We make parts for household appliances and have our own tool shop and assembly hall. Two retail chains want a complete product from us: a robot that vacuums and mops home floors and shines UV-C light on them.

1. Volume is 60,000 a year for at least three years. Tools may be paid off over that time.
2. Factory cost is at most 70 dollars with battery and without dock.
3. It must drive under furniture that stands 90 mm off the floor, and between chair legs 390 mm apart. Only soft bristles may stick out.
4. It weighs no more than 3.5 kg without water.
5. It sweeps along walls, vacuums and mops in one pass. It holds at least 250 ml of dust and 300 ml of water. Wetting is adjustable and stops when the robot stands.
6. Whatever holds dust and water comes out without tools and is rinsed under the tap.
7. It drives at 0.25 m/s or more and crosses door sills up to 18 mm high.
8. It cleans for 2 hours on one charge of the pack that we already buy: 14.4 V, 2.6 Ah, 69 x 37 x 37 mm, 195 g. The pack must stay in place in a fall with a shock of 50 g.
9. It charges on our existing dock, which gives 19 V and 0.6 A. The dock meets two flat contacts of 22 x 16 mm that face down, 11 mm above the floor. Their centres are 84 mm apart and 125.5 mm ahead of the robot's centre.
10. The UV-C light goes out when the robot is lifted, even if a wire has broken. Fingers cannot touch the lamp.
11. It cleans in regular lanes, finds its dock, and stops at stairs.
12. Owners change brushes, filters and battery at home with a screwdriver at most.

**Design reasoning**

**What the floor and the hand ask**

The robot weighs 3.0 kg dry and about 3.4 kg with water, or 33 N. On carpet I take a rolling drag of a tenth of that, 3.3 N, and allow 1.5 N for the wet pad. The wheels therefore need about 5 N of steady thrust, and far more at a sill. In a fall the pack pulls on its lid with 0.195 x 9.81 x 50 = 96 N.

**Fitting it under the sofa**

1. *Round body, 350 across and 80 high.* The wheels' axle lies 3.5 mm behind the body's centre, so it turns on the spot without a corner catching. A square nose would reach further into corners but gets stuck in them.

2. *Gyroscope, wheel encoders and infrared sensors.* A laser scanner maps better, but a turret 15 mm high makes 95 mm, over the furniture limit, and it strains the cost aim. Seven infrared boards look ahead through the bumper, and four of them also hear dock and remote. Three sensors look down for stairs. The bumper floats back 4 mm onto two switches.

3. *Tyres of 64 mm.* A 74 mm tyre climbs better, but lifts housing and shell by 10 mm, to the full 90.

4. *Order from nose to tail:* caster, battery, lamp, wheels, roller, container. The side brushes reach 80 mm from their axes, which is 7.5 mm beyond the body's half width, and sweep inward to the 160 mm roller.

**Pulling and climbing**

5. *Wheel drive.* Three spur stages give 45/11 x 46/12 x 46/12 = 60:1. A 5,100 rpm motor then turns the wheel at 85 rpm, or 0.28 m/s. The rated 0.15 N m gives 2 x 0.15 / 0.032 = 9.4 N against the 5 N needed. The peak of 0.5 N m gives 31 N.

6. *Swinging gear arm.* Motor, gears and wheel ride on one arm of glass-filled nylon, pivoted 59.5 mm ahead of the axle. At ride height the arm stands against its housing, so the weight does not hang on the spring. The spring pushes the wheel down by up to 25 mm. If the whole robot stands on one wheel, the nearer of the two 686 ball bearings carries 33 x 13 / 7 = 61 N, which is light for its size.

7. *Nose as a ramp.* The bumper's edge is 22 mm up. From there a slope of 32 degrees leads down over the caster's cup to its roller, so a sill lifts the nose.

**Moving the dirt**

8. *Roller at 1,200 rpm.* Its bristles reach 1 mm below the tyres and its rubber blades 0.2 mm. The rated 0.04 N m takes 5.0 W, so the 6 W motor leaves only 1 W for gear losses. Each side brush needs 0.03 N m at 160 rpm, or 0.5 W from a 1 W motor.

9. *One container for dust and water,* in a bay at the rear. Two boxes would need two sets of walls and latches. The tank holds 350 ml; 165 ml of dust lies beside it and 135 ml above. Mesh, foam and pleated filter lift out by one tab.

10. *Air pump in the body.* A wick cannot be stopped, and a water pump in the container needs contacts that get wet at the tap. Air is pressed into the closed tank instead, and pushes water out through a valve that opens at 1 kPa. The container then has no electrics.

11. *Mop plate.* Two forks and two magnet pairs hold it, and two sprung leaves press the pad down.

**Keeping the lamp safe**

12. The lamp's supply runs through a switch at each wheel. A cam holds the switch closed while the wheel bears and lets go after 15 mm of drop, so a broken lead also means dark. If only the nose is tilted up, both wheels still bear at first. The supply therefore also runs through a transistor that conducts only while all three stair sensors get an echo from the floor, whatever the program does. Only an echo in step with the sensors' own pulses counts, so daylight doesn't. The grille has three screws of its own into the chassis; held by the battery lid, it would bare the tube at every change of battery. The lid's opening leaves 0.5 mm in front of the grille and 0.8 mm behind it, so that the lid can unhook around it. The grille's openings are at most 6.8 x 5.4 mm. Mounts and reflector are silicone and aluminium, because ABS embrittles quickly in this light. The grille's ASA is made for sunlight, not for 254 nm, so the grille must be metal unless a lamp test clears it. The lower walls of the lamp's well and the bosses for the grille's screws are part of the ABS chassis and still get some of it, so their life is to be tested.

**Holding the pack**

13. The lid has two screws in front and two toes behind, 74 mm apart. The pack's middle is about 23 mm behind the screws, so they take 96 x 51 / 74 = 66 N, or 33 N each. The toes take 15 N each.

**Making 60,000 a year**

- *Housings and container:* moulded ABS, mostly 1.5 to 2.2 mm thick, with draft of 0.5 to 1 degree. The shell's windows and slots run down to its lower edge, so its mould needs no slide.
- *Gears:* moulded acetal, with hobbed brass pinions. Wheel and roller drives share pinion, first gear and shaft, which saves tools.
- *Shafts, pivot pins and caster stem:* cold-headed steel; the shafts are then ground. Their heads and squares suit the heading die.
- *Roller rows:* a mould slide cannot draw twisted grooves, so nine straight-drawn carriers are welded onto the core.
- *Contacts and reflector:* progressive dies. *Gaskets and pad:* steel-rule dies.
- *Bought:* motors, fan, pump, lamp, glass top, pleated filter, bearings, switches, magnets, valves and screws.

**Wires**

The main board lies flat in the front half, with most of its sockets along its edges. Each kind of two-wire lead has its own plug size, so that 19 V from the dock cannot reach a motor socket. The wheel leads have slack for the swinging arms. One 16-wire lead serves the whole top shell.

**Order of assembly**

1. Build the gear cases. In the wheel and roller drives, press the first bearing up to the shaft's head, then shaft and bearing into the case, then the second bearing from behind by both rings. No press force goes through the balls. In these drives the output gear goes on after the other gears.
2. Fit hose, valves and inlet flap, then weld valve block and tank lid to the container. Add the latch, weld on its cap, and put in the filters.
3. Fit contacts, stair sensors and caster to the chassis, then roller drive and roller housing, side drives, wheel arms and wheel housings.
4. Add pump, fan, duct, boards, wires and bumper strip, and slide in the container.
5. Plug in the shell's lead, close the shell with screws from below, bond the glass, and screw on the bumper.
6. From below, fit lamp, grille, battery, lid, roller, guard and side brushes. Slide in the mop plate.

**Service**

The container comes out when its latch is pressed down 3 mm. The roller guard has two spring latches. Each side brush has one screw and the battery lid two.

**Check against the brief**

1. Volume: every made piece has a series process. Thin mould shut-offs and gates still need the toolmaker's check, and cycle times for 60,000 a year have to be worked out.
2. Cost: not costed; parts, labour and tools must be added up against 70 dollars before release. Gyroscope guidance, shared drive parts and the slide-free shell serve it.
3. Size: met, 80 mm high for 90 and 350 mm wide for 390; only bristles stick out.
4. Mass: met, 3.0 kg of 3.5, to which ballast may add 0.15.
5. Capacity: met, 300 ml of dust for 250 and 350 ml of water for 300. Brushes, roller and pad work in one pass, and the pump's pulses set the wetting; pick-up along walls is to be tested. Even wetting, and how soon it stops after the pump does, are to be tested.
6. Rinsing: met; the container comes out by its latch, has no electrics, and its filters are washable.
7. Speed: met, 0.28 m/s for 0.25. Sill: missed on friction alone, and to be tested. The nose clears 18 mm by 4, but a square edge meets the tyre 64 degrees up, where friction alone would need a coefficient of 2. The tread must hook the edge, and the brush hubs, 2.6 mm off the floor, may rub on it. So the tyre needs deeper cross bars, on a smaller hub; their depth has to be found on an 18 mm sill, and they will run louder. The tank must be full in that test: once the tread hooks, each wheel needs up to 33 / 2 x 0.032 x sin 64° = 0.47 N m, close to its peak of 0.5.
8. Running time: to be tested. At the lowest suction I estimate 6 W for the fan, 3 for the roller, 2.5 for the wheels, 1 for the side brushes, 2.9 for the lamp and 1.5 for pump and boards: 37.4 Wh / 16.9 W = 2.2 h. A roller that delivers its rated 5.0 W draws more than that from the pack, and brings this under 2 hours. At this suction the controller therefore holds the roller's own draw, read at its shunt, to 37.4 / 2 - 13.9 = 4.8 W, which costs pick-up on carpet. The side brushes' 1 W is their bare shaft power, 2 x 0.03 N m at 160 rpm, so their losses must come off these 4.8 W too. The other 13.9 W are estimates and nothing is left over, so runs until the pack is empty must set the final limit. Missed at full suction, where it lasts little over an hour. Does the buyer accept 2 hours at the lowest suction only? Pack in a fall: 33 N a screw, to be tested.
9. Dock: met, with contacts of 22 x 16 mm, 84 mm apart, 125.5 mm ahead and 11.1 mm up.
10. Lamp: touch met, as a 12 mm test finger stops in openings of 6.8 x 5.4 mm and the tube lies 5.5 mm deep. The grille stays over the tube while the battery is changed, and the tube is dark then too, because the wheels have sprung out. Lifting met once a wheel drops 15 mm. If only the nose is tilted up, the front stair sensor puts the lamp out, and a missing echo or a broken lead means dark even if the program hangs. Its board is 25 mm above the floor and 154.5 mm ahead of the axle, and an echo weakens with the square of the distance. A limit that still accepts a floor reflecting 10 % of the light loses one reflecting 80 % at 25 x √8 = 71 mm, which is with the nose up by 46 mm. The tail is on the floor by then: with the mop off, the water nozzle hangs 9 mm above the floor and 153 mm behind the axle, so the slope is (46 + 9) / (154.5 + 153) = 0.18, or 10 degrees. On so bright a floor the wheel switches come first, since the wheels have dropped 15 mm with the nose up by (15 + 9) / 153 x 307.5 - 9 = 39 mm. Both heights are to be tested on real floors, and black carpet may put the lamp out too. Below these heights light escapes under the nose; if it exceeds the UV-C exposure limit, the front needs a sensor that measures distance. Each spot is lit for about 0.1 s a pass, so germ kill is to be tested.
11. Lanes, docking and stairs: sensors are provided; to be tested.
12. Home service: met; filters and roller need no tool, a side brush one screw, the battery two.

Two more points stay open. Dry, the centre of mass is an estimated 15 mm ahead of the axle. A full tank, about 120 mm behind it, nearly cancels that, and the caster then relies on the sprung mop to carry the tail. Without the mop the nose can lift, so it needs ballast, but 0.15 kg at most, as the wheels have no torque for more at an 18 mm sill. Fan and stair-sensor leads share a four-pole plug, and only their lengths keep them apart, so the fan's needs another plug.

The model that follows doesn't have the tyre's deeper cross bars, the ballast or the fan's own plug yet. They hold up its release, and so do the costing, the lamp tests of grille and stray light, and the buyer's answer on running time.

design.py (build123d, millimetres) builds the pieces and their assembly, and ends with product, the parts list, where each made piece names the folder of its shop programs. Its other words: bodies: what moves as one, the first standing still; joins: how the copies of a body hold; joints: a tree, each at 0 in the pose drawn; stops: copies that meet at the end of a range; couples: gears, screws, belts and cables; followers: pushed along until they touch; rolls: how it runs on the floor; springs: their two ends; cables: drawn only; order: each copy with the way it comes from, and how far; show: about six seconds of the product at work; along: threaded on before the wire is fixed; limbs: a latch, tab or flap that bends as part of its piece; yearly: how many are made in a year; spec: the ratings, loads, sizes and flows of such a product; drives: what moves each axis. Part 1 of 4:

FILE: design.py
"""Robot vacuum and mop with a UV-C lamp. The nose points to -y, the robot's left is +x."""
from functools import cache
from math import acos, cos, degrees, pi, radians, sin, tan

from build123d import *


# ---- Mouldings and screws
WALL, THIN = 2.2, 1.8
DRAFT, RIB_DRAFT = 1, 0.5
SMALL_PILOT, SMALL_CLEAR, SMALL_BOSS = 1.7, 2.4, 4.8  # for 2.2 thread-forming screws
BIG_PILOT, BIG_CLEAR, BIG_BOSS = 2.3, 3.2, 6  # for 2.9 thread-forming screws
LEAD_IN = 0.4  # at the mouth of a seat, and on the end of what goes into it
SIDES = (1, -1)  # left, right

# ---- Body
R_BUMPER, R_REAR, R_NOSE, R_FLAT = 175, 172, 157, 137
FLOOR, SEAM, TOP = 11, 29, 80  # underside, joint of chassis and shell, top
RIM_SLOPE, RAMP_SLOPE, RAMP_Y, RAMP_R = 0.43, 0.25, 60, 172
NOSE_Z, SKID_SLOPE = 22, 0.63
STEP_Y, STEP_SLOPE = 5.5, 0.41  # where the narrow nose meets the full rear
BAY_Y, BAY_X, SHELL_BAY_X, FLARE = 76, 111.5, 114.5, (140, 136.5)
FLARE_SLOPE, SHELL_BAY_Y = 0.94, BAY_Y - 0.6  # the container can be pushed 1.4 past the click of its latch
DECK, GLASS_D, GLASS_T, GLASS_ROOM = 75, 300, 3, 1.1
PILLARS = [(62, -129), (-62, -129), (75, -40), (-71, -24), (126, 92), (-126, 92)]
RIM_PILLARS = [(151.5, -11), (-151.5, -11)]
PILLAR_TOP, PILLAR_BORE, PILLAR_CUP = 62, 7.5, 2  # a cup on each pillar centres the shell's boss
CORNER_Z, CORNER_X, CORNER_Y, HOOK_X = 20.5, 116.5, 50, 129  # recesses and hooks for the mop plate
LABEL = (-42.5, 40.5, -29, 9)
CONTACT_AT, CONTACT, CONTACT_T, CONTACT_Z, CONTACT_RADIUS, CONTACT_RELIEF = (42, -125.5), (22, 16), 0.4, 11.5, 0.4, 0.6
CONTACT_TAB = (5, 2.3, 4.2)  # width, rise through the floor, length that is folded down on it
MOP_MAGNET, MOP_MAGNET_AT, MOP_MAGNET_FLOOR = (8, 5), (127.8, 82), 1.1  # two pairs carry the mop plate, 7 N each
CLIFFS = [(151, 0), (153.7, 63.5), (153.7, -63.5)]  # radius, bearing from the nose
CLIFF, CLIFF_Z, CLIFF_PANE, CLIFF_BOARD_Z, CLIFF_DIVIDER = (21, 6.4), 20.2, 1, 25.2, 2.4
VENTS = range(110, 131, 2)  # bearings of the exhaust slots
MAIN_SWITCH_BEARING, MAIN_SWITCH_R, MAIN_SWITCH_Z, MAIN_SWITCH_PANEL = 104, 169, 37, 2  # on the left flank
MAIN_SWITCH, MAIN_SWITCH_BEZEL, ROCKER_TILT = (13.4, 8.4, 11), (15, 10.4, 1.5), 12  # a rocker switch for a cut-out of 13.6 x 8.6
BUTTON_AT, BUTTON_D, BUTTON_SPAN, BUTTON_BOARD_Z = (0, -122), 18, 17, 65.4
EYES, EYE_R, EYE_Z, EYE_PEG = [17 * k for k in range(-3, 4)], 143, 48, (5, 2.5)  # obstacle sensors; every other one also hears dock and remote

# ---- Bumper
BUMPER_Z, BUMPER_TOP, BUMPER_END, BUMPER_TRAVEL, BUMPER_SWAY = NOSE_Z, 78, 3, 4, 3  # it floats: so far back, and so far to each side
STRIP_Z, STRIP_TOP, STRIP_R = 24.2, 27, R_NOSE + BUMPER_TRAVEL
BUMPER_SCREWS, BUMPER_SCREW_R = [s * a for a in (10.4, 27.4, 46.6, 66, 84.5) for s in SIDES], 168.3
TICKS = [6.85 * k for k in range(-13, 14)]
WINDOW_X, WINDOW_Z = 152, (42, 60)
SPRING_TONGUE, SWITCH_TONGUE, SIDE_TONGUE = (19, 37, -145.5), (71, 86, -118), (150, -31, -21.5)
BUMPER_SPRING_X, BUMPER_SPRING_Y, BUMPER_SPRING_Z, BUMPER_SPRING_D = 28, (-149.2, -136.2), STRIP_TOP + 3.1, 6
SWITCH, SWITCH_HOLES, SWITCH_PEG, SWITCH_PILOT = (12.8, 6.5, 5.8), [(-3.25, 4.5), (3.25, 4.5)], 1.9, 1.5
PLUNGER, SWITCH_STROKE = 4.5, 3.7
BUMPER_SWITCH_BEARING, STRIKER_R, BUMPER_SWITCH_Z = 32, 150.5, STRIP_TOP + 0.5  # a hit from ahead presses both switches by 3.1, one on a flank the near one by 2.9

# ---- Battery, lamp and boards
LID, LID_TAB, LID_Z, LID_SCREWS = (70, -102, -30), (32, -110.5), 13, [(26, -104), (-26, -104)]
LID_RIB, LID_RIB_Z, LID_SEAT, LID_TOE, LID_CROSS_Y = 1.7, 18, 13.2, (62.8, 67.7), -63.5  # the ribs carry the pack to screws and toes
BATTERY, BATTERY_Y, BATTERY_ROOF = (69, 37, 37), -81.25, 51.5
PLUG, PLUG_X, PLUG_Z = (7.6, 11, 30), 39.3, 21.2  # the pack is unplugged in a pocket beside it, from below
LAMP_WELL, LAMP_ROOF, LAMP_Y, LAMP_Z = (-66, 64.5, -60, -36), 28, -48, 20
LAMP_PLUG, LAMP_PLUG_X, LAMP_PLUG_Z = (3.8, 12, 18), -62.7, 24  # the tube is unplugged in its well, from below
LAMP_D, LAMP_LEG, LAMP_X, LAMP_MOUNTS, LAMP_MOUNT = 7, 5.2, (-59, -45, 59.5), (-58, 52), (8, 26.6)
GRILLE, GRILLE_FIRST, GRILLE_PITCH, GRILLE_BAR = (-67, 67, -62, -32.8), -44, 8.05, 1.3
GRILLE_SCREWS, GRILLE_PAD = [(63.4, -36.9), (63.4, -58.2), (-63.4, -36.9)], (6.2, 1.5)  # a pad under each screw's head: side, rise into the chassis
REFLECTOR_X, REFLECTOR_T, REFLECTOR_FLAT, REFLECTOR_LEG, REFLECTOR_BEND, REFLECTOR_RADIUS = (-46, 50), 0.4, 13, 9, 68, 1
REFLECTOR_SCREWS = [(-36, LAMP_Y), (40, LAMP_Y)]
BOARD_T, SMALL_BOARD_T = 1.6, 1.2
MAIN_BOARD, MAIN_BOARD_Z, MAIN_BOARD_HOLES = (-60, 60, -112, -38), 59, [(30, -94), (-30, -94), (52, -44), (-52, -44)]
DRIVER_BOARD, DRIVER_BOARD_Z, DRIVER_BOARD_HOLES = (-36, 36, -58.5, -35.5), 36.5, [(31, -39.5), (-31, -39.5)]
EYE_BOARD, BUTTON_BOARD, BATTERY_SLOT = (-10, 10, -10, 10), (-36, 36, -12, 14), (15, 29, -89, -75)
SHELL_LEAD_X, SHELL_WIRES, HUB_PITCH = -4, 16, 9.5  # one lead serves the shell; the button board has a socket for each sensor board
SOCKETS = {  # of the main board: the middle of the mouth, and the heading that it faces
    **{f"{hand} {name}": (side * MAIN_BOARD[1], y, 90 - 90 * side) for hand, side in (("left", 1), ("right", -1))
       for name, y in (("cliff", -103.5), ("brush", -92), ("wheel", -78.5), ("drop", -65), ("motor", -55))},
    **{name: (x, MAIN_BOARD[2], 270) for name, x in (("right bumper", -44), ("dock", -33), ("front cliff", 19), ("left bumper", 44))},
    "fan": (-39, MAIN_BOARD[3], 90), "lamp": (40, MAIN_BOARD[3], 90), "battery": (22, BATTERY_SLOT[3] + 1, 270), "shell": (SHELL_LEAD_X, -98, 90),
}
DRIVER_SOCKET_Y, DRIVER_OUTPUTS, EYE_SOCKET_Y, ENCODER_TAB = -51, [(-32, -55), (-23, -38.5)], 6.9, (18, 7.6)
FLOOR_RIBS, RIB_T, RIB_TOP = [(-71, 71, -20.5, -20.5), (-105, 105, -6, -6), *[(x, x, -29, 9.5) for x in (-84, -50, -15, 15, 50, 84)]], 1.4, 19

# ---- Caster
CASTER_Y, CASTER_D, CASTER_TRAIL, CASTER_ROLLER_D, CASTER_ROLLER_W = -124, 42, 7.5, 27, 22
CASTER_ROOF, CASTER_NECK, CASTER_CUP_Z, CASTER_CUP_FLAT, CASTER_CUP_ROOF, STEM_D = 31.5, 41, 6, 14.5, 27.8, 4
CASTER_AXLE = (3, 30)

# ---- Gears (module, teeth, shift), shafts and motors
BACKLASH, SHIFT, GEAR_BORE, PIN_D, PIN_SEAT = 0.05, 0.3, 2.1, 2, 1.98
PINION, PINION_W, PINION_BORE = (0.5, 11, SHIFT), 3.6, 2
FIRST_WHEEL, FIRST_PINION = (0.5, 45, -SHIFT), (0.6, 12, SHIFT)
SECOND_WHEEL, SECOND_PINION, AXLE_WHEEL = (0.6, 46, -SHIFT), (0.7, 12, SHIFT), (0.7, 46, -SHIFT)
ROLLER_IDLER, ROLLER_WHEEL = (0.6, 36, -SHIFT), (0.6, 22, SHIFT)
SIDE_WHEEL, SIDE_PINION, BRUSH_WHEEL = (0.5, 66, -SHIFT), (0.5, 10, SHIFT), (0.5, 50, -SHIFT)
LEVEL_A, LEVEL_B, LEVEL_C, GEAR_W = 2.3, 5.9, 9.4, 3  # gear faces, from the motor's face
CASE_WALL, GEAR_ROOM = 1.5, 0.7
SHAFT_D, SHAFT_TIP, SHAFT_HEAD, SHAFT_Z = 6, 4.2, 7, (-11.3, -6.5, 5.5, 10)  # end, journal from and to, head's top
BEARING_D, BEARING_W = 13, 5  # 686
BUSH = (6, 9, 4)  # ISO 2795
MOTOR_SEAT = 2  # under the heads of the motor screws, which then go in one diameter
MOTOR_370, MOTOR_500, MOTOR_HOLES, MOTOR_BOSS, MOTOR_SHAFT = (24.4, 31), (32, 19.5), 8.5, 6.4, 2  # faces of the 370 and 500 motors


def toward(point, distance, angle):
    return point[0] + distance * cos(radians(angle)), point[1] + distance * sin(radians(angle))


def centres(a, b):
    return a[0] * (a[1] + b[1]) / 2


def tip_radius(gear):
    return gear[0] * (gear[1] / 2 + 1 + gear[2])


def bearing_at(radius, bearing):
    """The point at that bearing from the nose."""
    return toward((0, 0), radius, bearing - 90)


def mirrored(*points):
    return [(s * x, y) for x, y in points for s in SIDES]


# ---- Wheel modules; the arm's points are (y, z)
TRACK, TYRE_D, TYRE_W, HUB_D, TREADS = 235, 64, 18, 58.4, 32
TYRE_STRETCH, TYRE_KEYS, TYRE_KEY_W = 0.3, 6, 5  # the tyre is moulded that much smaller in radius, and its keys fill gaps in the hub's ridge
AXLE, PIVOT, DROP = (3.5, TYRE_D / 2), (-56, 31), 24.8  # 25 mm at the tyre
ARM_X, ARM_RIM, ARM_COVER, ARM_HEADINGS = 127.5, 11.8, 13.5, (135, 165, 183)
ARM_SECOND = toward(AXLE, centres(AXLE_WHEEL, SECOND_PINION), ARM_HEADINGS[0])
ARM_FIRST = toward(ARM_SECOND, centres(SECOND_WHEEL, FIRST_PINION), ARM_HEADINGS[1])
ARM_MOTOR = toward(ARM_FIRST, centres(FIRST_WHEEL, PINION), ARM_HEADINGS[2])
ARM_SCREWS = [toward(AXLE, 20.6, 40), toward(ARM_FIRST, 15.6, -85), toward(ARM_MOTOR, 15, 219)]
ARM_EYE, ARM_STRIKER, STRIKER_D, LUG_T, PIVOT_BOSS = (-64, 70.6), (-69, 70.2), 4, 3, 11.5
# A cam on the arm holds the drop switch pressed while the wheel bears, and lets it go at 15 mm of drop; a broken lead reads as lifted too
CAM_H, CAM_W, CAM_DWELL, CAM_END, CAM_SLOPE, DROP_PRESS = 7, 3.2, 9, 20, 30, 3.4  # dwell and end in degrees of the arm
TYRE_WELL, ARM_WELL, CURB = (106.5, 130, -34.5, 41), (126, 144.5, -41, 26), 24
GUARD_ROOF, HOUSING_FRONT, HOUSING_SCREWS, SPRING_POST = 65.5, (-20, -36), [(101, -16), (118, 46.5), (139, 31.5)], 20
SADDLES, PIVOT_D, CAP_Z, CAP_T, CAP_SCREWS = (105, 125.6), 4, 33.1, 3.2, [(107.3, -63), (123.3, -63)]
PIVOT_X, PIN_HEAD, PIVOT_LENGTH = SADDLES[0] - 1.8, (7, 1.2), 35.5
DROP_STOP = PIVOT[0] + (ARM_STRIKER[0] - PIVOT[0]) * cos(radians(DROP)) + (ARM_STRIKER[1] - PIVOT[1]) * sin(radians(DROP)) + STRIKER_D / 2
DROP_SWITCH_AT = (ARM_X - CAM_H - PLUNGER + DROP_PRESS, ARM_STRIKER[0], GUARD_ROOF + THIN)
WHEEL_SPRING_D, WHEEL_SPRING_X, WHEEL_SPRING_Y = 5.5, ARM_X + LUG_T / 2, (ARM_EYE[0] + 4, SPRING_POST - 2)

# ---- Side brushes
BRUSH_AT, BRUSH_R, BRUSH_HUB_D, BRUSH_Z, BRUSH_ARM_R, BRUSH_POSE = (102.5, -94.5), 80, 28, (2.6, 7), 28, {1: 180, -1: 4}
DOME_R, DOME_Z = 28.5, 7.5
SIDE_HEADING, SIDE_SHAFT_Z, SIDE_FLOOR, SIDE_RIM, SIDE_EAR = 160, 16.9, 20.5, 31.4, 2
SIDE_IDLER = (centres(BRUSH_WHEEL, SIDE_PINION), 0)
SIDE_MOTOR = (SIDE_IDLER[0] + centres(SIDE_WHEEL, PINION), 0)
SIDE_SCREWS = [(SIDE_IDLER[0], 22.8), (SIDE_IDLER[0], -22.8), (54, 0)]

# ---- Main roller; its drive's points are (y, z)
ROLLER, ROLLER_X, CORE_R, FLANGE_D, FLANGE_T = (38, 19), (-82, 78), 9.3, 23, 2
BRISTLE_R, BLADE_R, BRISTLE_SPLAY = ROLLER[1] + 1, ROLLER[1] + 0.2, 0.85  # both reach below the tyres; the floor splays each tuft as it passes
ROLLER_MID, ROW_PITCH, ROW_LENGTH, TWIST, ROW_POSE, ROW_SPREAD = -2, 53, 49.6, -0.64, -76, 9.5  # twist in degrees a millimetre
DRIVE_X, DRIVE_RIM, DRIVE_COVER, DRIVE_HEADINGS = 91.5, 8.7, 10.4, (119, 162, 186)
DRIVE_IDLER = toward(ROLLER, centres(ROLLER_WHEEL, ROLLER_IDLER), DRIVE_HEADINGS[0])
DRIVE_FIRST = toward(DRIVE_IDLER, centres(ROLLER_IDLER, FIRST_PINION), DRIVE_HEADINGS[1])
DRIVE_MOTOR = toward(DRIVE_FIRST, centres(FIRST_WHEEL, PINION), DRIVE_HEADINGS[2])
DRIVE_SCREWS = [toward(DRIVE_IDLER, 15.2, 25), toward(DRIVE_MOTOR, 15, 120), toward(DRIVE_FIRST, 16, -105)]
DRIVE_FEET, FOOT_W, FOOT_T = [(-16.5, 33), (54, 22)], 2.6, 2  # screw's y, underside
GUARD, GUARD_Z, MOUTH_Y = (-88, 92, 10.5, 73), 15, (16, 57.6)
GUARD_TOES, LATCHES, LATCH_W = (-30, 35), (-49.5, 44.5), 26
LIP_SCREWS, LIP_Z, LIP_BOSS, WIRE_D, WIRE_Z = [(x, 65.5) for x in (-70, -25, 20.5, 65.5)], 9.8, 4.2, 1, 7.5
WIRES = (ROLLER_MID - ROW_PITCH / 2, ROLLER_MID + ROW_PITCH / 2)
CHAMBER_X, CHAMBER_R, CHAMBER_Z, CHAMBER_SEAT = (-83, 85.3), 21.5, 18, GUARD_Z + WALL
CHAMBER_SCREWS = [(-50, 13.4), (72, 13.4), (-79, 63), (78, 63)]
BLOCK, BLOCK_X = 12, (78.6, 85)
THROAT_X, THROAT_TOP, PORT_X = 28.5, 48, 36

# ---- Fan and air pump
FAN_AT, FAN_D, FAN_Z, FAN_EYE, FAN_LUG_R, FAN_POST = (0, -1), 66, (45, 62), 28, 39, 52
FAN_LUGS = [toward(FAN_AT, FAN_LUG_R, a) for a in (90, 210, 330)]
DUCT_R, DUCT_Z, DUCT_WALL, DUCT_SCREWS = 26, (63.4, 72.6), 1.5, [(31, 38), (-31, 38)]
PUMP_AT, PUMP_Z, PUMP_SCREWS = (68, -6), 21, [(68, 4.5), (68, -16.5)]
AIR_PORT, VALVE, VALVE_FLANGE = (100, 42), (6, 4), (7.6, 0.6)  # x, z; a duckbill valve's diameter and length, and its flange's
PROBE, AIR_VALVE_LENGTH = (3.3, 6.5), 9  # the port's nipple goes 4 into the air valve and seals round its side, wherever the latch holds the container

# ---- Container and mop
BIN_R, BIN_Y, BIN_X, BIN_LOW_X, BIN_FLOOR, BIN_RIM = 171.3, 78.6, 113.7, 104.8, 12, 72.8
CREASE_Y, CREASE_R, BIN_SLOPE, DUST_X = -45, 162, 0.1, 88
TANK_TOP, TANK_LID_T, FILL_AT, FILL_D = 48, 1.5, (-100, 40), 12  # 350 ml of water; 165 ml of dust beside the tank and 135 above it; the filler's x, z
LID_HOOK_X, LID_HOOK_Y, LID_HOOK_Z, LID_SKID = 70, BIN_Y - 1.3, 62, (52, BIN_Y + 6, DECK - 0.1)
INLET, OUTLET = (26, 29.5, 44.5), (24, 65, 71)  # half width, from and to z
FLAP_STUDS, FLAP_STUD_D, FLAP_Z, FLAP_T, FLAP_SWING = (-20, 0, 20), 2, 46.3, 0.7, 70
FRAME_Z, MESH_T, FOAM_T, HEPA_T, FILTER_TAB = 57.5, 0.5, 2, 5, (-1, 1, 100, 124)  # the tab lifts the frame with all three layers
NOZZLE_AT, NOZZLE_D, POCKET_Z, VALVE_BLOCK = (0, 156.5), 6, 22, (-22, 22, 146.5, 166.5)
LATCH_X, LATCH_Y, LATCH_Z, LATCH_TRAVEL, LATCH_SPRING_D, LATCH_PLAY = 12.5, (149, 159.5), 53.5, 3, 5.6, 0.15
LEDGE_X, LATCH_HOOK, LATCH_HOOK_TOP = 10, (-8, 8, 153.9, LATCH_Y[1] - 0.2), DECK + 2.4  # the finger's ledge is 11 deep
PAD_R, PAD_Y, PAD_T, PAD_HEM, PLATE_T, DRIP_Y = 175, 77, 3, 3.5, 2, 96
LEAF_X, LEAF_Y, LEAF_W, LEAF_RISE = 14.5, (112, 167.5), 9, 4.5
LEAF_TIP, LEAF_RAMP = (162, BIN_FLOOR + 3.6), 35  # y, z; the valve block bends each leaf down by 3 and presses the pad on the floor with 3 N in all
TAPE, TAPES = (60, 12, 0.6), mirrored((75, 87), (57, 135))
MOP_OFF = 170


# ================================================================ Outlines and features
FLIP, ALONG_X, ALONG_Y = Rot(180, 0, 0), Plane.YZ.location, Rot(-90, 0, 0)


def rect(x0, x1, y0, y1, r=0):
    with BuildSketch() as s:
        with Locations(((x0 + x1) / 2, (y0 + y1) / 2)):
            RectangleRounded(abs(x1 - x0), abs(y1 - y0), r) if r else Rectangle(abs(x1 - x0), abs(y1 - y0))
    return s.sketch


def discs(d, *points):
    with BuildSketch() as s:
        with Locations(*(points or [(0, 0)])):
            Circle(d / 2)
    return s.sketch


def squares(side, *points):
    return joined(rect(x - side / 2, x + side / 2, y - side / 2, y + side / 2) for x, y in points or [(0, 0)])


def poly(*points):
    with BuildSketch() as s:
        Polygon(*points, align=None)
    return s.sketch


def symmetric(*points):
    """A polygon from its left half."""
    return poly(*points, *[(-x, y) for x, y in reversed(points)])


def oblong(length, width):
    with BuildSketch() as s:
        SlotOverall(length, width)
    return s.sketch


def link(a, da, b, db):
    """Two discs and what lies between them."""
    way = Vector(*b) - Vector(*a)
    heading, lean = -way.get_signed_angle(Vector(1, 0), Vector(0, 0, 1)), degrees(acos((da - db) / 2 / way.length))
    sides = [toward(p, d / 2, heading + s * lean) for p, d, s in ((a, da, -1), (b, db, -1), (b, db, 1), (a, da, 1))]
    with BuildSketch() as s:
        with BuildLine():
            Line(sides[0], sides[1])
            ThreePointArc(sides[1], toward(b, db / 2, heading), sides[2])
            Line(sides[2], sides[3])
            ThreePointArc(sides[3], toward(a, da / 2, heading + 180), sides[0])
        make_face()
    return s.sketch


def joined(outlines):
    with BuildSketch() as s:
        for outline in outlines:
            add(outline)
    return s.sketch


def twin(outline):
    """The outline on both sides of the robot."""
    with BuildSketch() as s:
        add(outline)
        mirror(about=Plane.YZ)
    return s.sketch


def grown(outline, by):
    with BuildSketch() as s:
        add(outline)
        offset(amount=by, kind=Kind.INTERSECTION)
    return s.sketch


def radial(radius, bearing):
    """A place at that bearing from the nose, with its -y pointing outward."""
    return Rot(0, 0, bearing) * Pos(0, -radius)


def tapered(outline, z0, z1, angle=RIB_DRAFT):
    """Solids on the outline at height z0, whose sides lean in by the draft on their way to z1."""
    prisms = [Solid.extrude(Pos(0, 0, z0) * face, (0, 0, z1 - z0)) for face in outline.faces()]
    neutral = Plane((0, 0, z0), z_dir=(0, 0, z1 - z0))
    return [p.draft(p.faces().filter_by(Plane.XY, reverse=True), neutral, angle) for p in prisms]


def drafted(outline, z0, z1, mode=Mode.ADD, angle=RIB_DRAFT):
    add(tapered(outline, z0, z1, angle), mode=mode)


def straight(outline, z0, z1, mode=Mode.ADD):
    extrude(Pos(0, 0, z0) * outline, amount=z1 - z0, dir=(0, 0, 1), mode=mode)


def along_x(outline, x0, x1, mode=Mode.ADD):
    """Extrudes an outline that is drawn in (y, z)."""
    extrude(Plane.YZ.offset(x0) * outline, amount=x1 - x0, dir=(1, 0, 0), mode=mode)


def along_y(outline, y0, y1, mode=Mode.ADD):
    """Extrudes an outline that is drawn in (x, z)."""
    extrude(Plane.XZ.offset(-y0) * outline, amount=y1 - y0, dir=(0, 1, 0), mode=mode)


def turned(profile, at=(0, 0), mode=Mode.ADD):
    """Revolves a profile that is drawn in (r, z) about the upright through a point."""
    revolve(Pos(*at) * (Plane.XZ * profile), Axis((*at, 0), (0, 0, 1)), mode=mode)


def holes(d, points, z0, z1):
    straight(discs(d, *points), z0, z1, Mode.SUBTRACT)


def lead_in(d, points, z, way, size=LEAD_IN):
    """Chamfers the mouths, at height z, of bores that go on that way along z."""
    add([Solid.make_cone(d / 2 + size, d / 2 - 0.1, size + 0.1, Plane((*at, z), z_dir=(0, 0, way))) for at in points], mode=Mode.SUBTRACT)


def square_lead_in(side, z, way, size=LEAD_IN):
    drafted(squares(side + 2 * size), z, z + way * (size + 0.1), Mode.SUBTRACT, 45)


def twisted(section, length, plane=Plane.XY):
    """The section wound along the plane's normal at the roller's twist, half the length to each side."""
    start = plane * (Pos(0, 0, -length / 2) * Rot(0, 0, -TWIST * length / 2) * section.face())
    return Solid.extrude_linear_with_rotation(start, plane.origin - plane.z_dir * length / 2, plane.z_dir * length, TWIST * length)


@cache
def teeth(gear):
    """Involute teeth of 20 degrees, the first on +x."""
    module, count, shift = gear
    pressure, involute = radians(20), lambda a: tan(a) - a
    base, tip, root = module * count / 2 * cos(pressure), tip_radius(gear), tip_radius(gear) - 2.25 * module
    at_base = (pi / 2 + 2 * shift * tan(pressure) - BACKLASH / module) / count + involute(pressure)
    radii = (root, module * count / 2, tip) if root > base - 0.25 else (root, base, (base + tip) / 2, tip)
    flank = [(r, degrees(at_base - involute(acos(min(base / r, 1))))) for r in radii]
    edges = []
    for k in range(count):
        up, down, onward = ([toward((0, 0), r, 360 * n / count + s * a) for r, a in flank] for n, s in ((k, -1), (k, 1), (k + 1, -1)))
        for side in (up, down):
            edges += [Edge.make_three_point_arc(*side[-3:])] + [Edge.make_line(*side[:2])] * (len(side) - 3)
        edges += [Edge.make_line(up[-1], down[-1]), Edge.make_line(down[0], onward[0])]
    return joined([Face(Wire(edges))])


# ================================================================ Chassis and shell
@cache
def plan(inset=0):
    """The body seen from above: narrow behind the bumper, with a swelling at each side cliff sensor."""
    step = [(x, STEP_Y + STEP_SLOPE * (x - R_NOSE) + 1.1 * inset) for x in (140, 180)]
    rear = discs(2 * (R_REAR - inset)) & symmetric(*step, (180, 180))
    swellings = [radial(*cliff) * oblong(30 - 2 * inset, 11.6 - 2 * inset) for cliff in CLIFFS[1:]]
    return joined([discs(2 * (R_NOSE - inset)), rear, *swellings])


def bay(x, y=BAY_Y, shift=0):
    """The container's bay, which flares toward the rim."""
    return symmetric((x, y), (x, FLARE[1] + shift - FLARE_SLOPE * (FLARE[0] - x)), (FLARE[0], FLARE[1] + shift), (FLARE[0], 200))


def lid_outline():
    lid = rect(-LID[0], LID[0], LID[1], LID[2], 2.5) + rect(-LID_TAB[0], LID_TAB[0], LID_TAB[1], LID[1] + 5, 2)
    return lid - discs(CASTER_D + 4.6, (0, CASTER_Y))


def lid_room():
    """For the lid's ribs: all of it but the rim of the lamp's well."""
    x = LID[0] - LID_RIB - 0.6
    return lid_outline() - rect(-x, x, LID_CROSS_Y + 0.3, LID[2] - 3.7) - rect(0.4 - LID_TOE[0], LID_TOE[0] - 0.4, LAMP_Y, 0)


def lamp_well():
    """With a groove for each of the lamp's mounts."""
    length, half = LAMP_MOUNT[0], LAMP_MOUNT[1] / 2
    return rect(*LAMP_WELL, 1) + [rect(x - 0.15, x + length + 0.15, LAMP_Y - half, LAMP_Y + half) for x in LAMP_MOUNTS]


def wheel_well():
    return rect(*TYRE_WELL, 1.5) + rect(*ARM_WELL, 1.5)


def corner_recess():
    rib = BAY_X + WALL + 0.3
    return poly((CORNER_X, CORNER_Y), (180, CORNER_Y), (180, 135), (rib, 135), (rib, 73), (CORNER_X, 67))


def contact_pads(inset=0):
    x, y = CONTACT_AT
    return twin(rect(x - 14.8 + inset, x + 14.8 - inset, y - 11.8 + inset, y + 11.8 - inset, 3 - inset))


def tongue_notches(play):
    """Where the bumper's tongues pass through the rim, with room for it to float."""
    front = [rect(x0 - BUMPER_SWAY - play, x1 + BUMPER_SWAY + play, -200, y + 1) for x0, x1, y in (SPRING_TONGUE, SWITCH_TONGUE)]
    x, y0, y1 = SIDE_TONGUE
    return twin(joined([*front, rect(x - BUMPER_SWAY, 200, y0 - 0.5 - play, y1 + BUMPER_TRAVEL + play)])) - discs(2 * R_NOSE - 7)


def chassis_notches():
    return tapered(tongue_notches(0.3), SEAM + 1, STRIP_Z - 0.2)


def dish(radius, slope, z, y=0, mode=Mode.ADD):
    """All that lies above a flat with a conical margin."""
    turned(poly((0, z), (radius, z), (radius + 90, z + 90 * slope), (radius + 90, TOP), (0, TOP)), (0, y), mode)


def dome_profile(lift):
    with BuildSketch() as s:
        with BuildLine():
            z, r = DOME_Z + lift, DOME_R - lift
            flank = ThreePointArc((BRUSH_HUB_D / 2 + 0.5, z), (r - 6, z + 1.3), (r, z + 4.6))
            Polyline(flank @ 1, (r + 1, SEAM), (0, SEAM), (0, z), flank @ 0)
        make_face()
    return s.sketch


def belly(lift):
    """All that lies above the underside, or above a surface that far inside it."""
    with BuildPart() as p:
        dish(R_FLAT, RIM_SLOPE, FLOOR + lift)
        dish(RAMP_R, RAMP_SLOPE, FLOOR + lift, RAMP_Y, Mode.INTERSECT)
        for at in mirrored(BRUSH_AT):
            turned(dome_profile(lift), at)
        drafted(contact_pads(lift - 0.2), 24, CONTACT_Z + lift, angle=3)
    return p.part


def caster_nose():
    foot = (NOSE_Z - FLOOR) / SKID_SLOPE - R_NOSE
    with BuildPart() as p:
        drafted(discs(CASTER_D + 7.3, (0, CASTER_Y)) + symmetric((14.65, -160), (23.75, -130)), NOSE_Z + 1, FLOOR - 1, angle=3)
        along_x(poly((-R_NOSE - 5, NOSE_Z + 5 * SKID_SLOPE), (foot, FLOOR), (0, FLOOR), (0, SEAM)), -30, 30, Mode.INTERSECT)
    return p.part


def bulge(radius, x0, x1):
    """A swelling under the end of the roller."""
    with BuildPart() as p:
        along_x(discs(2 * radius, ROLLER), x0 - 1, x1 + 1)
        drafted(rect(x0, x1, 0, BAY_Y), FLOOR + 1, 0, Mode.INTERSECT, 3)
    return p.part


def trough(radius):
    """Room in (y, z) for something round on the roller's axis that comes from above."""
    return link((ROLLER[0], ROLLER[1] + 30), 2 * radius + 2, ROLLER, 2 * radius)


def side_frame(side):
    """The side gear case's place: its +x runs from the brush to the motor."""
    return Pos(side * BRUSH_AT[0], BRUSH_AT[1]) * Rot(0, 0, 90 + side * (SIDE_HEADING - 90))


def side_screws():
    return [in_plan(side_frame(side), at) for side in SIDES for at in SIDE_SCREWS]


def battery_well(by=0):
    x, y = BATTERY[0] / 2 + 0.6 + by, BATTERY[1] / 2 + 0.55 + by
    pocket = rect(0, PLUG_X + PLUG[0] / 2 + 0.7 + by, BATTERY_Y - PLUG[1] / 2 - 0.7 - by, BATTERY_Y + PLUG[1] / 2 + 0.7 + by, 0.5 + by)
    return rect(-x, x, BATTERY_Y - y, BATTERY_Y + y, 1 + by) + pocket


BUMPER_SWITCHES = [radial(STRIKER_R - 0.3 - PLUNGER, side * BUMPER_SWITCH_BEARING) * Pos(0, 0, BUMPER_SWITCH_Z) for side in SIDES]
DROP_SWITCHES = [Pos(side * DROP_SWITCH_AT[0], *DROP_SWITCH_AT[1:]) * Rot(0, 0, 90 * side) for side in SIDES]
MAIN_SWITCH_PLACE = radial(MAIN_SWITCH_R, MAIN_SWITCH_BEARING)


def in_plan(place, point):
    return tuple((place * Pos(*point)).position)[:2]


def bumper_switch_holes():
    """Each bumper switch has a peg in the one hole and a screw in the other."""
    return [mirrored(in_plan(BUMPER_SWITCHES[0], hole)) for hole in SWITCH_HOLES]


def ramp(inset):
    """The floor of the suction throat, which rises from the roller to the container's sill."""
    x, y0, z0 = THROAT_X - 0.3 - inset, ROLLER[0] + CHAMBER_R + 1.3 * inset, CHAMBER_SEAT - 0.1 - 1.25 * inset
    y1 = BAY_Y - 1 - 1.25 * inset
    with BuildPart() as p:
        along_x(poly((y0, z0), (y1, z0), (y1 - 0.2, SEAM - inset), (70 + 0.5 * inset, SEAM - inset)), -x - 1, x + 1)
        drafted(rect(-x, x, 50, 80), z0 - 1, SEAM + 1, Mode.INTERSECT, DRAFT)
    return p.part


def chassis_fittings():
    """Wells, decks, posts and ribs that stand on the chassis floor"""
    root = DOME_Z + 1
    x, (_, y) = BUMPER_SPRING_X, BUMPER_SPRING_Y
    pegs, screws = bumper_switch_holes()
    with BuildPart() as p:
        drafted(grown(lid_outline(), WALL - 0.2), root, LID_Z + WALL)
        drafted(grown(lid_room(), WALL), root, LID_RIB_Z + WALL)
        drafted(grown(rect(*GUARD, 2.5), WALL), root, CHAMBER_SEAT)
        drafted(twin(grown(corner_recess(), WALL)) - bay(BAY_X + 1, shift=-1.5), root, CORNER_Z + WALL)
        drafted(battery_well(WALL), root, BATTERY_ROOF + WALL)
        drafted(grown(lamp_well(), WALL), root, LAMP_ROOF + WALL)
        drafted(discs(CASTER_D + 5.8, (0, CASTER_Y)) + rect(-14, 14, -108, -101.5), root, CASTER_ROOF + WALL)
        drafted(discs(8.6, (0, CASTER_Y)), CASTER_ROOF, CASTER_NECK)
        curb = grown(wheel_well(), WALL) + [rect(94, 105, -19.6, -12.8, 1), rect(114.8, 121.2, 42, 49), rect(135.8, 142.2, 27, 34.7, 1), rect(145, 150, RIM_PILLARS[0][1] - 6, RIM_PILLARS[0][1] + 6)]
        drafted(twin(curb), root, CURB)
        drafted(joined(radial(*cliff) * rect(-13, 13, -7, 5.4) for cliff in CLIFFS), root, CLIFF_BOARD_Z + 2.8)
        drafted(twin(rect(146.5, 160, RIM_PILLARS[0][1] - 5.5, RIM_PILLARS[0][1] + 5.5)), root, SEAM)
        drafted(discs(SMALL_BOSS + 0.4, *side_screws()), root, SIDE_RIM - SIDE_EAR)
        drafted(joined(rect(sx - 2.6, sx + 2.6, sy - 2.6, sy + 3, 1) for sx, sy in LID_SCREWS), root, LID_RIB_Z + 8)
        drafted(discs(PILLAR_BORE + 3.9, *PILLARS[:2]), root, PILLAR_TOP + PILLAR_CUP)
        drafted(MAIN_SWITCH_PLACE * rect(-11.2, 11.2, -4, MAIN_SWITCH_PANEL + 0.2), root, SEAM)
        saddles = [rect(sx - 1.6, sx + 1.6, CAP_SCREWS[0][1], PIVOT[0] + 4.5) for sx in SADDLES]
        drafted(twin(joined([*saddles, discs(BIG_BOSS + 0.4, *CAP_SCREWS)])), root, CAP_Z)
        drafted(twin(rect(x - 5, x + 5, y - 2, y + 2) - rect(x - 3.3, x + 3.3, y - 5, y)), root, BUMPER_SPRING_Z + 4)
        drafted(twin(rect(x - 1, x + 1, y - 3.8, y + 1)), root, STRIP_TOP)
        drafted(twin(link(pegs[0], 3.6, screws[0], SMALL_BOSS)), root, BUMPER_SWITCH_Z)
        straight(discs(SWITCH_PEG, *pegs), BUMPER_SWITCH_Z - 1, BUMPER_SWITCH_Z + 5)
        for foot_y, foot_z in DRIVE_FEET:
            drafted(discs(SMALL_BOSS + 0.2, (-DRIVE_X - FOOT_W, foot_y)), root, foot_z)
        drafted(discs(SMALL_BOSS, *PUMP_SCREWS), root, PUMP_Z)
        drafted(joined(rect(x0 - RIB_T / 2, x1 + RIB_T / 2, y0 - RIB_T / 2, y1 + RIB_T / 2) for x0, x1, y0, y1 in FLOOR_RIBS), root, RIB_TOP)
        drafted(plan(1.1) - bay(BAY_X + 1.1, BAY_Y - 1.1, -1.5), PILLAR_TOP + PILLAR_CUP + 1, root, Mode.INTERSECT)
        add(belly(1.1), mode=Mode.INTERSECT)
    return p.part


def chassis_posts():
    """For the shell, the main switch, the boards and the fan"""
    inner, (port_x, port_z) = FLOOR + WALL - 1, AIR_PORT
    return [
        *tapered(discs(PILLAR_BORE + 3.7, *PILLARS[2:4]), inner, PILLAR_TOP + PILLAR_CUP),
        *tapered(discs(PILLAR_BORE + 3.7, *PILLARS[4:]), CORNER_Z + 1, PILLAR_TOP + PILLAR_CUP),
        *tapered(MAIN_SWITCH_PLACE * rect(-11, 11, 0, MAIN_SWITCH_PANEL), SEAM, MAIN_SWITCH_Z + 8),
        *tapered(discs(SMALL_BOSS, *MAIN_BOARD_HOLES[:2]), BATTERY_ROOF + 1, MAIN_BOARD_Z),
        *tapered(discs(SMALL_BOSS + 0.4, *MAIN_BOARD_HOLES[2:]), LAMP_ROOF + 1, MAIN_BOARD_Z),
        *tapered(discs(SMALL_BOSS, *DRIVER_BOARD_HOLES), LAMP_ROOF + 1, DRIVER_BOARD_Z),
        *tapered(discs(SMALL_BOSS, *REFLECTOR_SCREWS), LAMP_ROOF + 1, LAMP_ROOF + 7.8),
        *tapered(discs(BIG_BOSS + 0.4, *FAN_LUGS[1:]), inner, FAN_POST),
        *tapered(rect(port_x - 9, port_x + 9, BAY_Y - WALL, BAY_Y), SEAM, port_z + 7),
    ]


def chassis_recesses():
    """What the underside shows: recesses, wells and screw shafts."""
    hook = poly((HOOK_X - 1, CORNER_Y - 1), (HOOK_X + 1, CORNER_Y - 1), (HOOK_X + 1, 62.5), (HOOK_X - 0.5, 62.5), (HOOK_X - 3, 59.5), (HOOK_X - 1, 58))
    with BuildPart() as p:
        drafted(twin(corner_recess()), FLOOR - 1, CORNER_Z, angle=3)
        drafted(twin(hook), CORNER_Z + 0.5, 13.5, Mode.SUBTRACT)
        drafted(rect(*LABEL, 4), FLOOR - 0.01, FLOOR + 0.5, angle=55)
        straight(lid_outline(), FLOOR - 1, LID_Z)
        drafted(lid_room(), LID_Z, LID_RIB_Z)
        drafted(rect(*GUARD, 2.5), FLOOR - 1, GUARD_Z)
        drafted(battery_well(), LID_Z - 0.5, BATTERY_ROOF)
        drafted(lamp_well() - squares(5.4, *GRILLE_SCREWS), LID_Z - 0.5, LAMP_ROOF)  # leaves a boss for each of the grille's screws
        straight(squares(GRILLE_PAD[0] + 0.4, *GRILLE_SCREWS), LID_Z - 0.5, LID_Z + GRILLE_PAD[1])
        drafted(discs(CASTER_D + 1.6, (0, CASTER_Y)), FLOOR - 1, CASTER_ROOF)
        drafted(twin(wheel_well()), FLOOR - 1, CURB + 1)
        drafted(joined(radial(*cliff) * oblong(CLIFF[0] + 0.1, CLIFF[1] + 0.1) for cliff in CLIFFS), FLOOR, CLIFF_BOARD_Z + SMALL_BOARD_T)
        drafted(discs(PILLAR_BORE, *PILLARS), FLOOR - 1, PILLAR_TOP - WALL)
        drafted(discs(PILLAR_BORE - 0.7, *RIM_PILLARS), FLOOR, SEAM - WALL)
        add(ramp(THIN))
    return p.part


def lamp_plug_outline(by=0):
    return rect(-LAMP_PLUG[0] / 2 - by, LAMP_PLUG[0] / 2 + by, -LAMP_PLUG[1] / 2 - by, LAMP_PLUG[1] / 2 + by, 0.5)


def chassis_openings():
    """Ways through the floor for roller, toes, latches, contacts, leads and shafts, and the seats that are open above"""
    toes = [rect(x - 6.3, x + 6.3, GUARD[2] + 0.1, GUARD[2] + 3.9) for x in GUARD_TOES]
    latches = [rect(x - LATCH_W / 2 - 0.5, x + LATCH_W / 2 + 0.5, 66.5, GUARD[3] - 0.4) for x in LATCHES]
    mouth = rect(CHAMBER_X[0] - 1.5, CHAMBER_X[1], ROLLER[0] - CHAMBER_R, ROLLER[0] + CHAMBER_R - 0.2)
    (x, y), leg = CONTACT_AT, CONTACT[0] / 2 - CONTACT_T - CONTACT_RADIUS
    keyhole = rect(PLUG_X - 17, PLUG_X - 4.9, BATTERY_Y - 6.4, BATTERY_Y + 6.4, 1) + rect(PLUG_X - 8, PLUG_X + 2, BATTERY_Y - 4.2, BATTERY_Y + 4.2, 1.5)  # passes either plug of the battery lead
    slots = joined(rect(x + s * leg, x + s * (leg + 1.1), y - CONTACT_TAB[0] / 2 - 0.15, y + CONTACT_TAB[0] / 2 + 0.15) for s in SIDES)
    with BuildPart() as p:
        along_x(trough(12.2), -106, -89)
        drafted(rect(-104.2, GUARD[0] - THIN, 0, BAY_Y), CHAMBER_SEAT + 0.5, 0, Mode.INTERSECT)
        along_x(trough(8.7) & rect(0, BAY_Y, 0, CHAMBER_SEAT + 0.5), -91, -84)
        straight(joined([mouth, *toes, *latches, discs(SMALL_CLEAR, *CHAMBER_SCREWS)]), GUARD_Z - 0.5, CHAMBER_SEAT)
        straight(twin(rect(LID_TOE[0] - 0.25, LID_TOE[1] + 0.25, LID[2] - 3.55, LID[2] - 0.1)), LID_RIB_Z - 0.5, LID_RIB_Z + WALL)
        straight(joined(radial(*cliff) * oblong(17, 4.8) for cliff in CLIFFS), CLIFF_BOARD_Z, CLIFF_BOARD_Z + 3)
        straight(twin(slots), CONTACT_Z - 1, CONTACT_Z + WALL + 0.1)
        straight(keyhole, BATTERY_ROOF - 1, BATTERY_ROOF + 3)
        straight(discs(MOP_MAGNET[0] + 0.1, *mirrored(MOP_MAGNET_AT)), CORNER_Z + MOP_MAGNET_FLOOR, CORNER_Z + WALL + 0.1)
        straight(Pos(LAMP_PLUG_X, LAMP_Y) * lamp_plug_outline(0.1), LAMP_ROOF - 1, LAMP_ROOF + 3)
        drafted(MAIN_SWITCH_PLACE * rect(-MAIN_SWITCH[0] / 2 - 0.2, MAIN_SWITCH[0] / 2 + 0.2, -1, 4), MAIN_SWITCH_Z + 9, MAIN_SWITCH_Z - MAIN_SWITCH[1] / 2)
        drafted(discs(BIG_BOSS + 1.7, *PILLARS), PILLAR_TOP + PILLAR_CUP, PILLAR_TOP, angle=21)
        straight(discs(10.6, *mirrored(BRUSH_AT)), DOME_Z - 1, DOME_Z + 3)
        drafted(discs(STEM_D + 0.27, (0, CASTER_Y)), CASTER_ROOF - 0.1, CASTER_NECK + 0.1)
        add(chassis_notches())
        along_y(link((AIR_PORT[0], AIR_PORT[1] + 12), 6.4, AIR_PORT, 6), BAY_Y - 5, BAY_Y + 1)
        for x in (s * x for x in SADDLES for s in SIDES):
            along_x(link((PIVOT[0], PIVOT[1] + 6), PIVOT_D + 0.4, PIVOT, PIVOT_D + 0.16), x - 2, x + 2)
        for s in SIDES:  # the arm's boss passes the corner of the cliff sensor's roof
            along_x(discs(PIVOT_D + 5.6, PIVOT), *sorted((s * (ARM_X + LUG_T), s * (ARM_X + PIVOT_BOSS + 0.4))))
    return p.part

def chassis_screw_holes():
    rows = [  # diameter, places, height of the mouth, depth
        (BIG_CLEAR, PILLARS, PILLAR_TOP, -3), (SMALL_CLEAR, RIM_PILLARS, SEAM, -3),
        (BIG_PILOT, mirrored(*HOUSING_SCREWS), CURB, -8.3), (BIG_PILOT, mirrored(*CAP_SCREWS), CAP_Z, -9), (BIG_PILOT, FAN_LUGS[1:], FAN_POST, -9),
        *[(SMALL_PILOT, [(-DRIVE_X - FOOT_W, y)], z, -6) for y, z in DRIVE_FEET],
        (SMALL_PILOT, side_screws(), SIDE_RIM - SIDE_EAR, -7), (SMALL_PILOT, PUMP_SCREWS, PUMP_Z, -6),
        (SMALL_PILOT, MAIN_BOARD_HOLES, MAIN_BOARD_Z, -5.8), (SMALL_PILOT, DRIVER_BOARD_HOLES, DRIVER_BOARD_Z, -6),
        (SMALL_PILOT, GRILLE_SCREWS, LID_Z + GRILLE_PAD[1], 6), (SMALL_PILOT, LID_SCREWS, LID_RIB_Z, 6.3), (SMALL_PILOT, REFLECTOR_SCREWS, LAMP_ROOF, 6.7), (SWITCH_PILOT, bumper_switch_holes()[1], BUMPER_SWITCH_Z, -5.2),
    ]
    return [Solid.make_cylinder(d / 2, abs(depth), Plane((*at, z + min(depth, 0)))) for d, points, z, depth in rows for at in points]


@cache
def make_chassis():
    with BuildPart() as room:
        drafted(plan(WALL) - bay(BAY_X + WALL, BAY_Y - WALL, -3), SEAM, DOME_Z - 1, angle=DRAFT)
        add(belly(WALL + 0.1), mode=Mode.INTERSECT)
    with BuildPart() as p:
        add(belly(0))
        add(caster_nose())
        drafted(plan() - bay(BAY_X), SEAM, DOME_Z - 1, Mode.INTERSECT, DRAFT)
        add(room.part, mode=Mode.SUBTRACT)
        add(bulge(14.4, -106.2, GUARD[0] - 0.1))
        add(chassis_fittings())
        add([ramp(0), *chassis_posts()])
        add(chassis_recesses(), mode=Mode.SUBTRACT)
        add(chassis_openings(), mode=Mode.SUBTRACT)
        add(chassis_screw_holes(), mode=Mode.SUBTRACT)
    return p.part


def eye_windows():
    return joined(radial(R_NOSE, a) * rect(-9, 9, -60, 5) for a in EYES)


def shell_notches():
    """Openings that rise from the shell's lower edge: bay, sensor windows, exhaust slots, main switch and ports"""
    vents = joined(radial(R_REAR, s * a) * rect(-1.5, 1.5, -70, 5) for a in VENTS for s in SIDES)
    port = rect(-PORT_X - 0.6, PORT_X + 0.6, BAY_Y - 5, BAY_Y + 2)
    air = rect(AIR_PORT[0] - 9.4, AIR_PORT[0] + 9.4, BAY_Y - 5, BAY_Y + 2)
    tongue, low = rect(AIR_PORT[0] - 2.6, AIR_PORT[0] + 2.6, BAY_Y - WALL + 0.1, BAY_Y + 3), SEAM - 0.01  # keeps the port bush down in its slot
    half, high = MAIN_SWITCH_BEZEL[0] / 2 + 0.3, MAIN_SWITCH_Z + MAIN_SWITCH_BEZEL[1] / 2 + 0.1
    return [*tapered(bay(SHELL_BAY_X, SHELL_BAY_Y) + port, low, DECK), *tapered(eye_windows(), low, WINDOW_Z[1]), *tapered(vents, low, 50),
            *tapered(air, low, AIR_PORT[1] + 3.1), *tapered(air - tongue, low, AIR_PORT[1] + 7.2), *tapered(MAIN_SWITCH_PLACE * rect(-half, half, -70, 2), low, high)]


@cache
def make_top_shell():
    inside, glass_z = TOP - WALL, TOP - GLASS_T
    x, (y0, y1) = BUMPER_SPRING_X, BUMPER_SPRING_Y
    button_posts = mirrored((BUTTON_SPAN, BUTTON_AT[1]))
    eye_posts, eye_pegs = ([in_plan(radial(EYE_R, a), at) for a in EYES] for at in ((0, 0), EYE_PEG))
    eye_post = discs(SMALL_BOSS + 0.3) + link((0, 0), 1.8, EYE_PEG, 1.7) + discs(3.2, EYE_PEG)
    catch = rect(LATCH_HOOK[0] - 1, LATCH_HOOK[1] + 1, LATCH_HOOK[3], LATCH_HOOK[3] + 1.6) + twin(rect(3.3, 4.8, LATCH_HOOK[3] + 1, R_REAR))
    with BuildPart() as p:
        drafted(plan(), SEAM, TOP, angle=DRAFT)
        fillet(p.faces().sort_by(Axis.Z)[-1].edges().sort_by(SortBy.LENGTH)[-2:], 1.8)
        drafted(plan(WALL), SEAM, inside, Mode.SUBTRACT, DRAFT)
        straight(discs(GLASS_D + 2 * GLASS_ROOM + 3.5), DECK, inside + 0.5)
        # Bay walls, ribs and posts hang from the deck
        with BuildPart():
            walls = bay(SHELL_BAY_X + WALL, SHELL_BAY_Y - WALL, -3.2) - bay(SHELL_BAY_X - 1, BAY_Y + 1, 1.5)
            drafted(walls, inside + 0.1, SEAM)
            drafted(twin(rect(x - 0.9, x + 0.9, -R_NOSE, y1 - 5)), inside + 0.1, BUMPER_SPRING_Z + 4.6)
            drafted(twin(link(RIM_PILLARS[0], SMALL_BOSS + 0.8, (R_NOSE, RIM_PILLARS[0][1]), SMALL_BOSS + 0.8)), inside + 0.1, SEAM)
            drafted(plan(1.1), SEAM, TOP, Mode.INTERSECT, DRAFT)
        drafted(discs(BIG_BOSS + 0.2, *PILLARS), inside + 0.1, PILLAR_TOP)
        drafted(joined(radial(EYE_R, a) * eye_post for a in EYES), DECK + 1, EYE_Z)
        drafted(discs(1.9, *eye_pegs), EYE_Z, EYE_Z - 2.2, angle=3)  # they aim the sensor boards
        drafted(discs(SMALL_BOSS + 0.2, *button_posts), DECK, BUTTON_BOARD_Z + BOARD_T)
        drafted(discs(3.6, *(in_plan(place, (0, 3)) for place in DROP_SWITCHES)), DECK, DROP_SWITCH_AT[2] + SWITCH[2] + 0.1)  # keep the drop switches on their pegs
        add(shell_notches(), mode=Mode.SUBTRACT)
        drafted(catch & discs(2 * R_REAR - 4), inside + 0.1, DECK)  # for the container's latch, whose hook slides in under the two ribs
        drafted((tongue_notches(0) & (discs(2 * R_NOSE - 0.2) - discs(2 * (R_NOSE - WALL)))) - grown(eye_windows(), 0.1), SEAM, STRIP_TOP + 0.2)
        straight(discs(GLASS_D + 2 * GLASS_ROOM), glass_z, TOP, Mode.SUBTRACT)
        holes(BUTTON_D + 0.4, [BUTTON_AT], DECK - 1, TOP)
        drafted(discs(BIG_PILOT + 0.1, *PILLARS), PILLAR_TOP, PILLAR_TOP + 12, Mode.SUBTRACT)
        drafted(discs(SMALL_PILOT + 0.1, *RIM_PILLARS), SEAM, SEAM + 9, Mode.SUBTRACT)
        holes(SMALL_PILOT, eye_posts, EYE_Z, EYE_Z + 7)
        holes(SMALL_PILOT, button_posts, BUTTON_BOARD_Z, DECK)
    return p.part


def make_glass():
    with BuildPart() as p:
        straight(discs(GLASS_D) - discs(BUTTON_D + 2 * GLASS_ROOM, BUTTON_AT), TOP - GLASS_T, TOP)
    return p.part


BUTTON_Z, BUTTON_HINGE, KEY_H = DECK - 1.6, 16, 5.1


def make_button():
    """A cap on a springy tongue, whose frame has two sleeves that are shut in between the deck and the board"""
    low, board_top, eyes = BUTTON_Z, BUTTON_BOARD_Z + BOARD_T, mirrored((BUTTON_SPAN, 0))
    frame = rect(-BUTTON_SPAN - 1.5, BUTTON_SPAN + 1.5, 0, BUTTON_HINGE + 4, 1) - rect(1.5 - BUTTON_SPAN, BUTTON_SPAN - 1.5, -2, BUTTON_HINGE + 1, 1)
    with BuildPart() as p:
        straight(discs(BUTTON_D + 2) + rect(-3, 3, 0, BUTTON_HINGE + 2), low, low + 1.1)
        straight(frame + discs(8, *eyes), low, DECK)
        drafted(discs(8, *eyes), low, board_top)
        drafted(discs(BUTTON_D - 0.2), low + 1, TOP, angle=DRAFT)
        drafted(discs(BUTTON_D - 3.4) - discs(3.2), low, TOP - 1.6, Mode.SUBTRACT, DRAFT)
        drafted(discs(3.2), low, board_top + KEY_H + 0.3, angle=DRAFT)
        drafted(discs(SMALL_BOSS + 0.4, *eyes), DECK, board_top, Mode.SUBTRACT)
    return p.part


# ================================================================ Bumper
def front_half():
    return rect(-200, 200, -200, BUMPER_END)


def bumper_throat():
    """What the bumper leaves free round the nose."""
    return joined([discs(2 * STRIP_R), *(radial(*cliff) * oblong(30 + 2 * BUMPER_TRAVEL, 11.6 + 2 * BUMPER_TRAVEL) for cliff in CLIFFS[1:])])


def bumper_screws():
    return [bearing_at(BUMPER_SCREW_R, a) for a in BUMPER_SCREWS]


def window_span(play=0):
    return symmetric((WINDOW_X - 8 - play, -70), (WINDOW_X + 72 - play, -200))


def window_opening():
    """The sensor window's opening, and all that lies in front of it."""
    with BuildPart() as p:
        straight(window_span(), *WINDOW_Z)
        drafted(discs(2 * (R_BUMPER - WALL)), BUMPER_Z, TOP, Mode.SUBTRACT, DRAFT)
    return p.part


@cache
def make_bumper():
    inside = BUMPER_TOP - WALL
    webs = [radial(BUMPER_SCREW_R, a) * rect(-0.95, 0.95, -5.2, 0) for a in BUMPER_SCREWS]
    with BuildPart() as p:
        drafted(discs(2 * R_BUMPER), BUMPER_Z, BUMPER_TOP, angle=DRAFT)
        fillet(p.faces().sort_by(Axis.Z)[-1].edges(), 2.5)
        drafted(discs(2 * (R_BUMPER - WALL)), BUMPER_Z, inside, Mode.SUBTRACT, DRAFT)
        straight(bumper_throat(), inside - 1, BUMPER_TOP, Mode.SUBTRACT)
        drafted(front_half(), BUMPER_Z, TOP, Mode.INTERSECT)
        drafted(joined([discs(SMALL_BOSS + 0.3, *bumper_screws()), *webs]), inside + 0.1, STRIP_TOP)
        holes(SMALL_PILOT, bumper_screws(), STRIP_TOP, STRIP_TOP + 7)
        add(window_opening(), mode=Mode.SUBTRACT)
    return p.part


def make_bumper_window():
    """Dark, but clear to infrared"""
    with BuildPart() as p:
        drafted(discs(2 * R_BUMPER), BUMPER_Z, BUMPER_TOP, angle=DRAFT)
        drafted(discs(2 * (R_BUMPER - WALL + 0.03)), BUMPER_Z, BUMPER_TOP, Mode.SUBTRACT, DRAFT)
        drafted(window_span(0.05), WINDOW_Z[0] + 0.05, WINDOW_Z[1] - 0.05, Mode.INTERSECT)
    return p.part


@cache
def make_bumper_strip():
    x, (y, _) = BUMPER_SPRING_X, BUMPER_SPRING_Y
    behind_wall, band = discs(2 * (R_NOSE - WALL - 0.03)), discs(2 * (R_BUMPER - WALL - 0.2)) & front_half()
    spring_tongue, switch_tongue = (rect(x0, x1, -170, y1) for x0, x1, y1 in (SPRING_TONGUE, SWITCH_TONGUE))
    tongues = [spring_tongue, switch_tongue - discs(2 * STRIKER_R - 0.6), rect(SIDE_TONGUE[0], 170, *SIDE_TONGUE[1:])]
    seat = rect(x - 5, x + 5, -170, y + 2) - rect(x - 3.3, x + 3.3, y, 0)
    striker = radial(STRIKER_R, BUMPER_SWITCH_BEARING) * rect(-4, 4, -6, 0)
    ribs = joined(radial(169.2, a) * rect(-0.7, 0.7, -3, 3) for a in TICKS if min(abs(a - b) for b in BUMPER_SCREWS) > 1.2)
    with BuildPart() as p:
        straight((band - bumper_throat()) + (twin(joined(tongues)) & band), STRIP_Z, STRIP_TOP)
        drafted(twin(seat + striker) & behind_wall, STRIP_TOP, BUMPER_SPRING_Z + 3.8, angle=DRAFT)
        drafted(ribs, STRIP_Z, STRIP_Z - 0.6, angle=35)
        holes(4.8, bumper_screws(), STRIP_Z - 1, STRIP_Z + 1.3)
        holes(SMALL_CLEAR, bumper_screws(), STRIP_Z, STRIP_TOP)
    return p.part
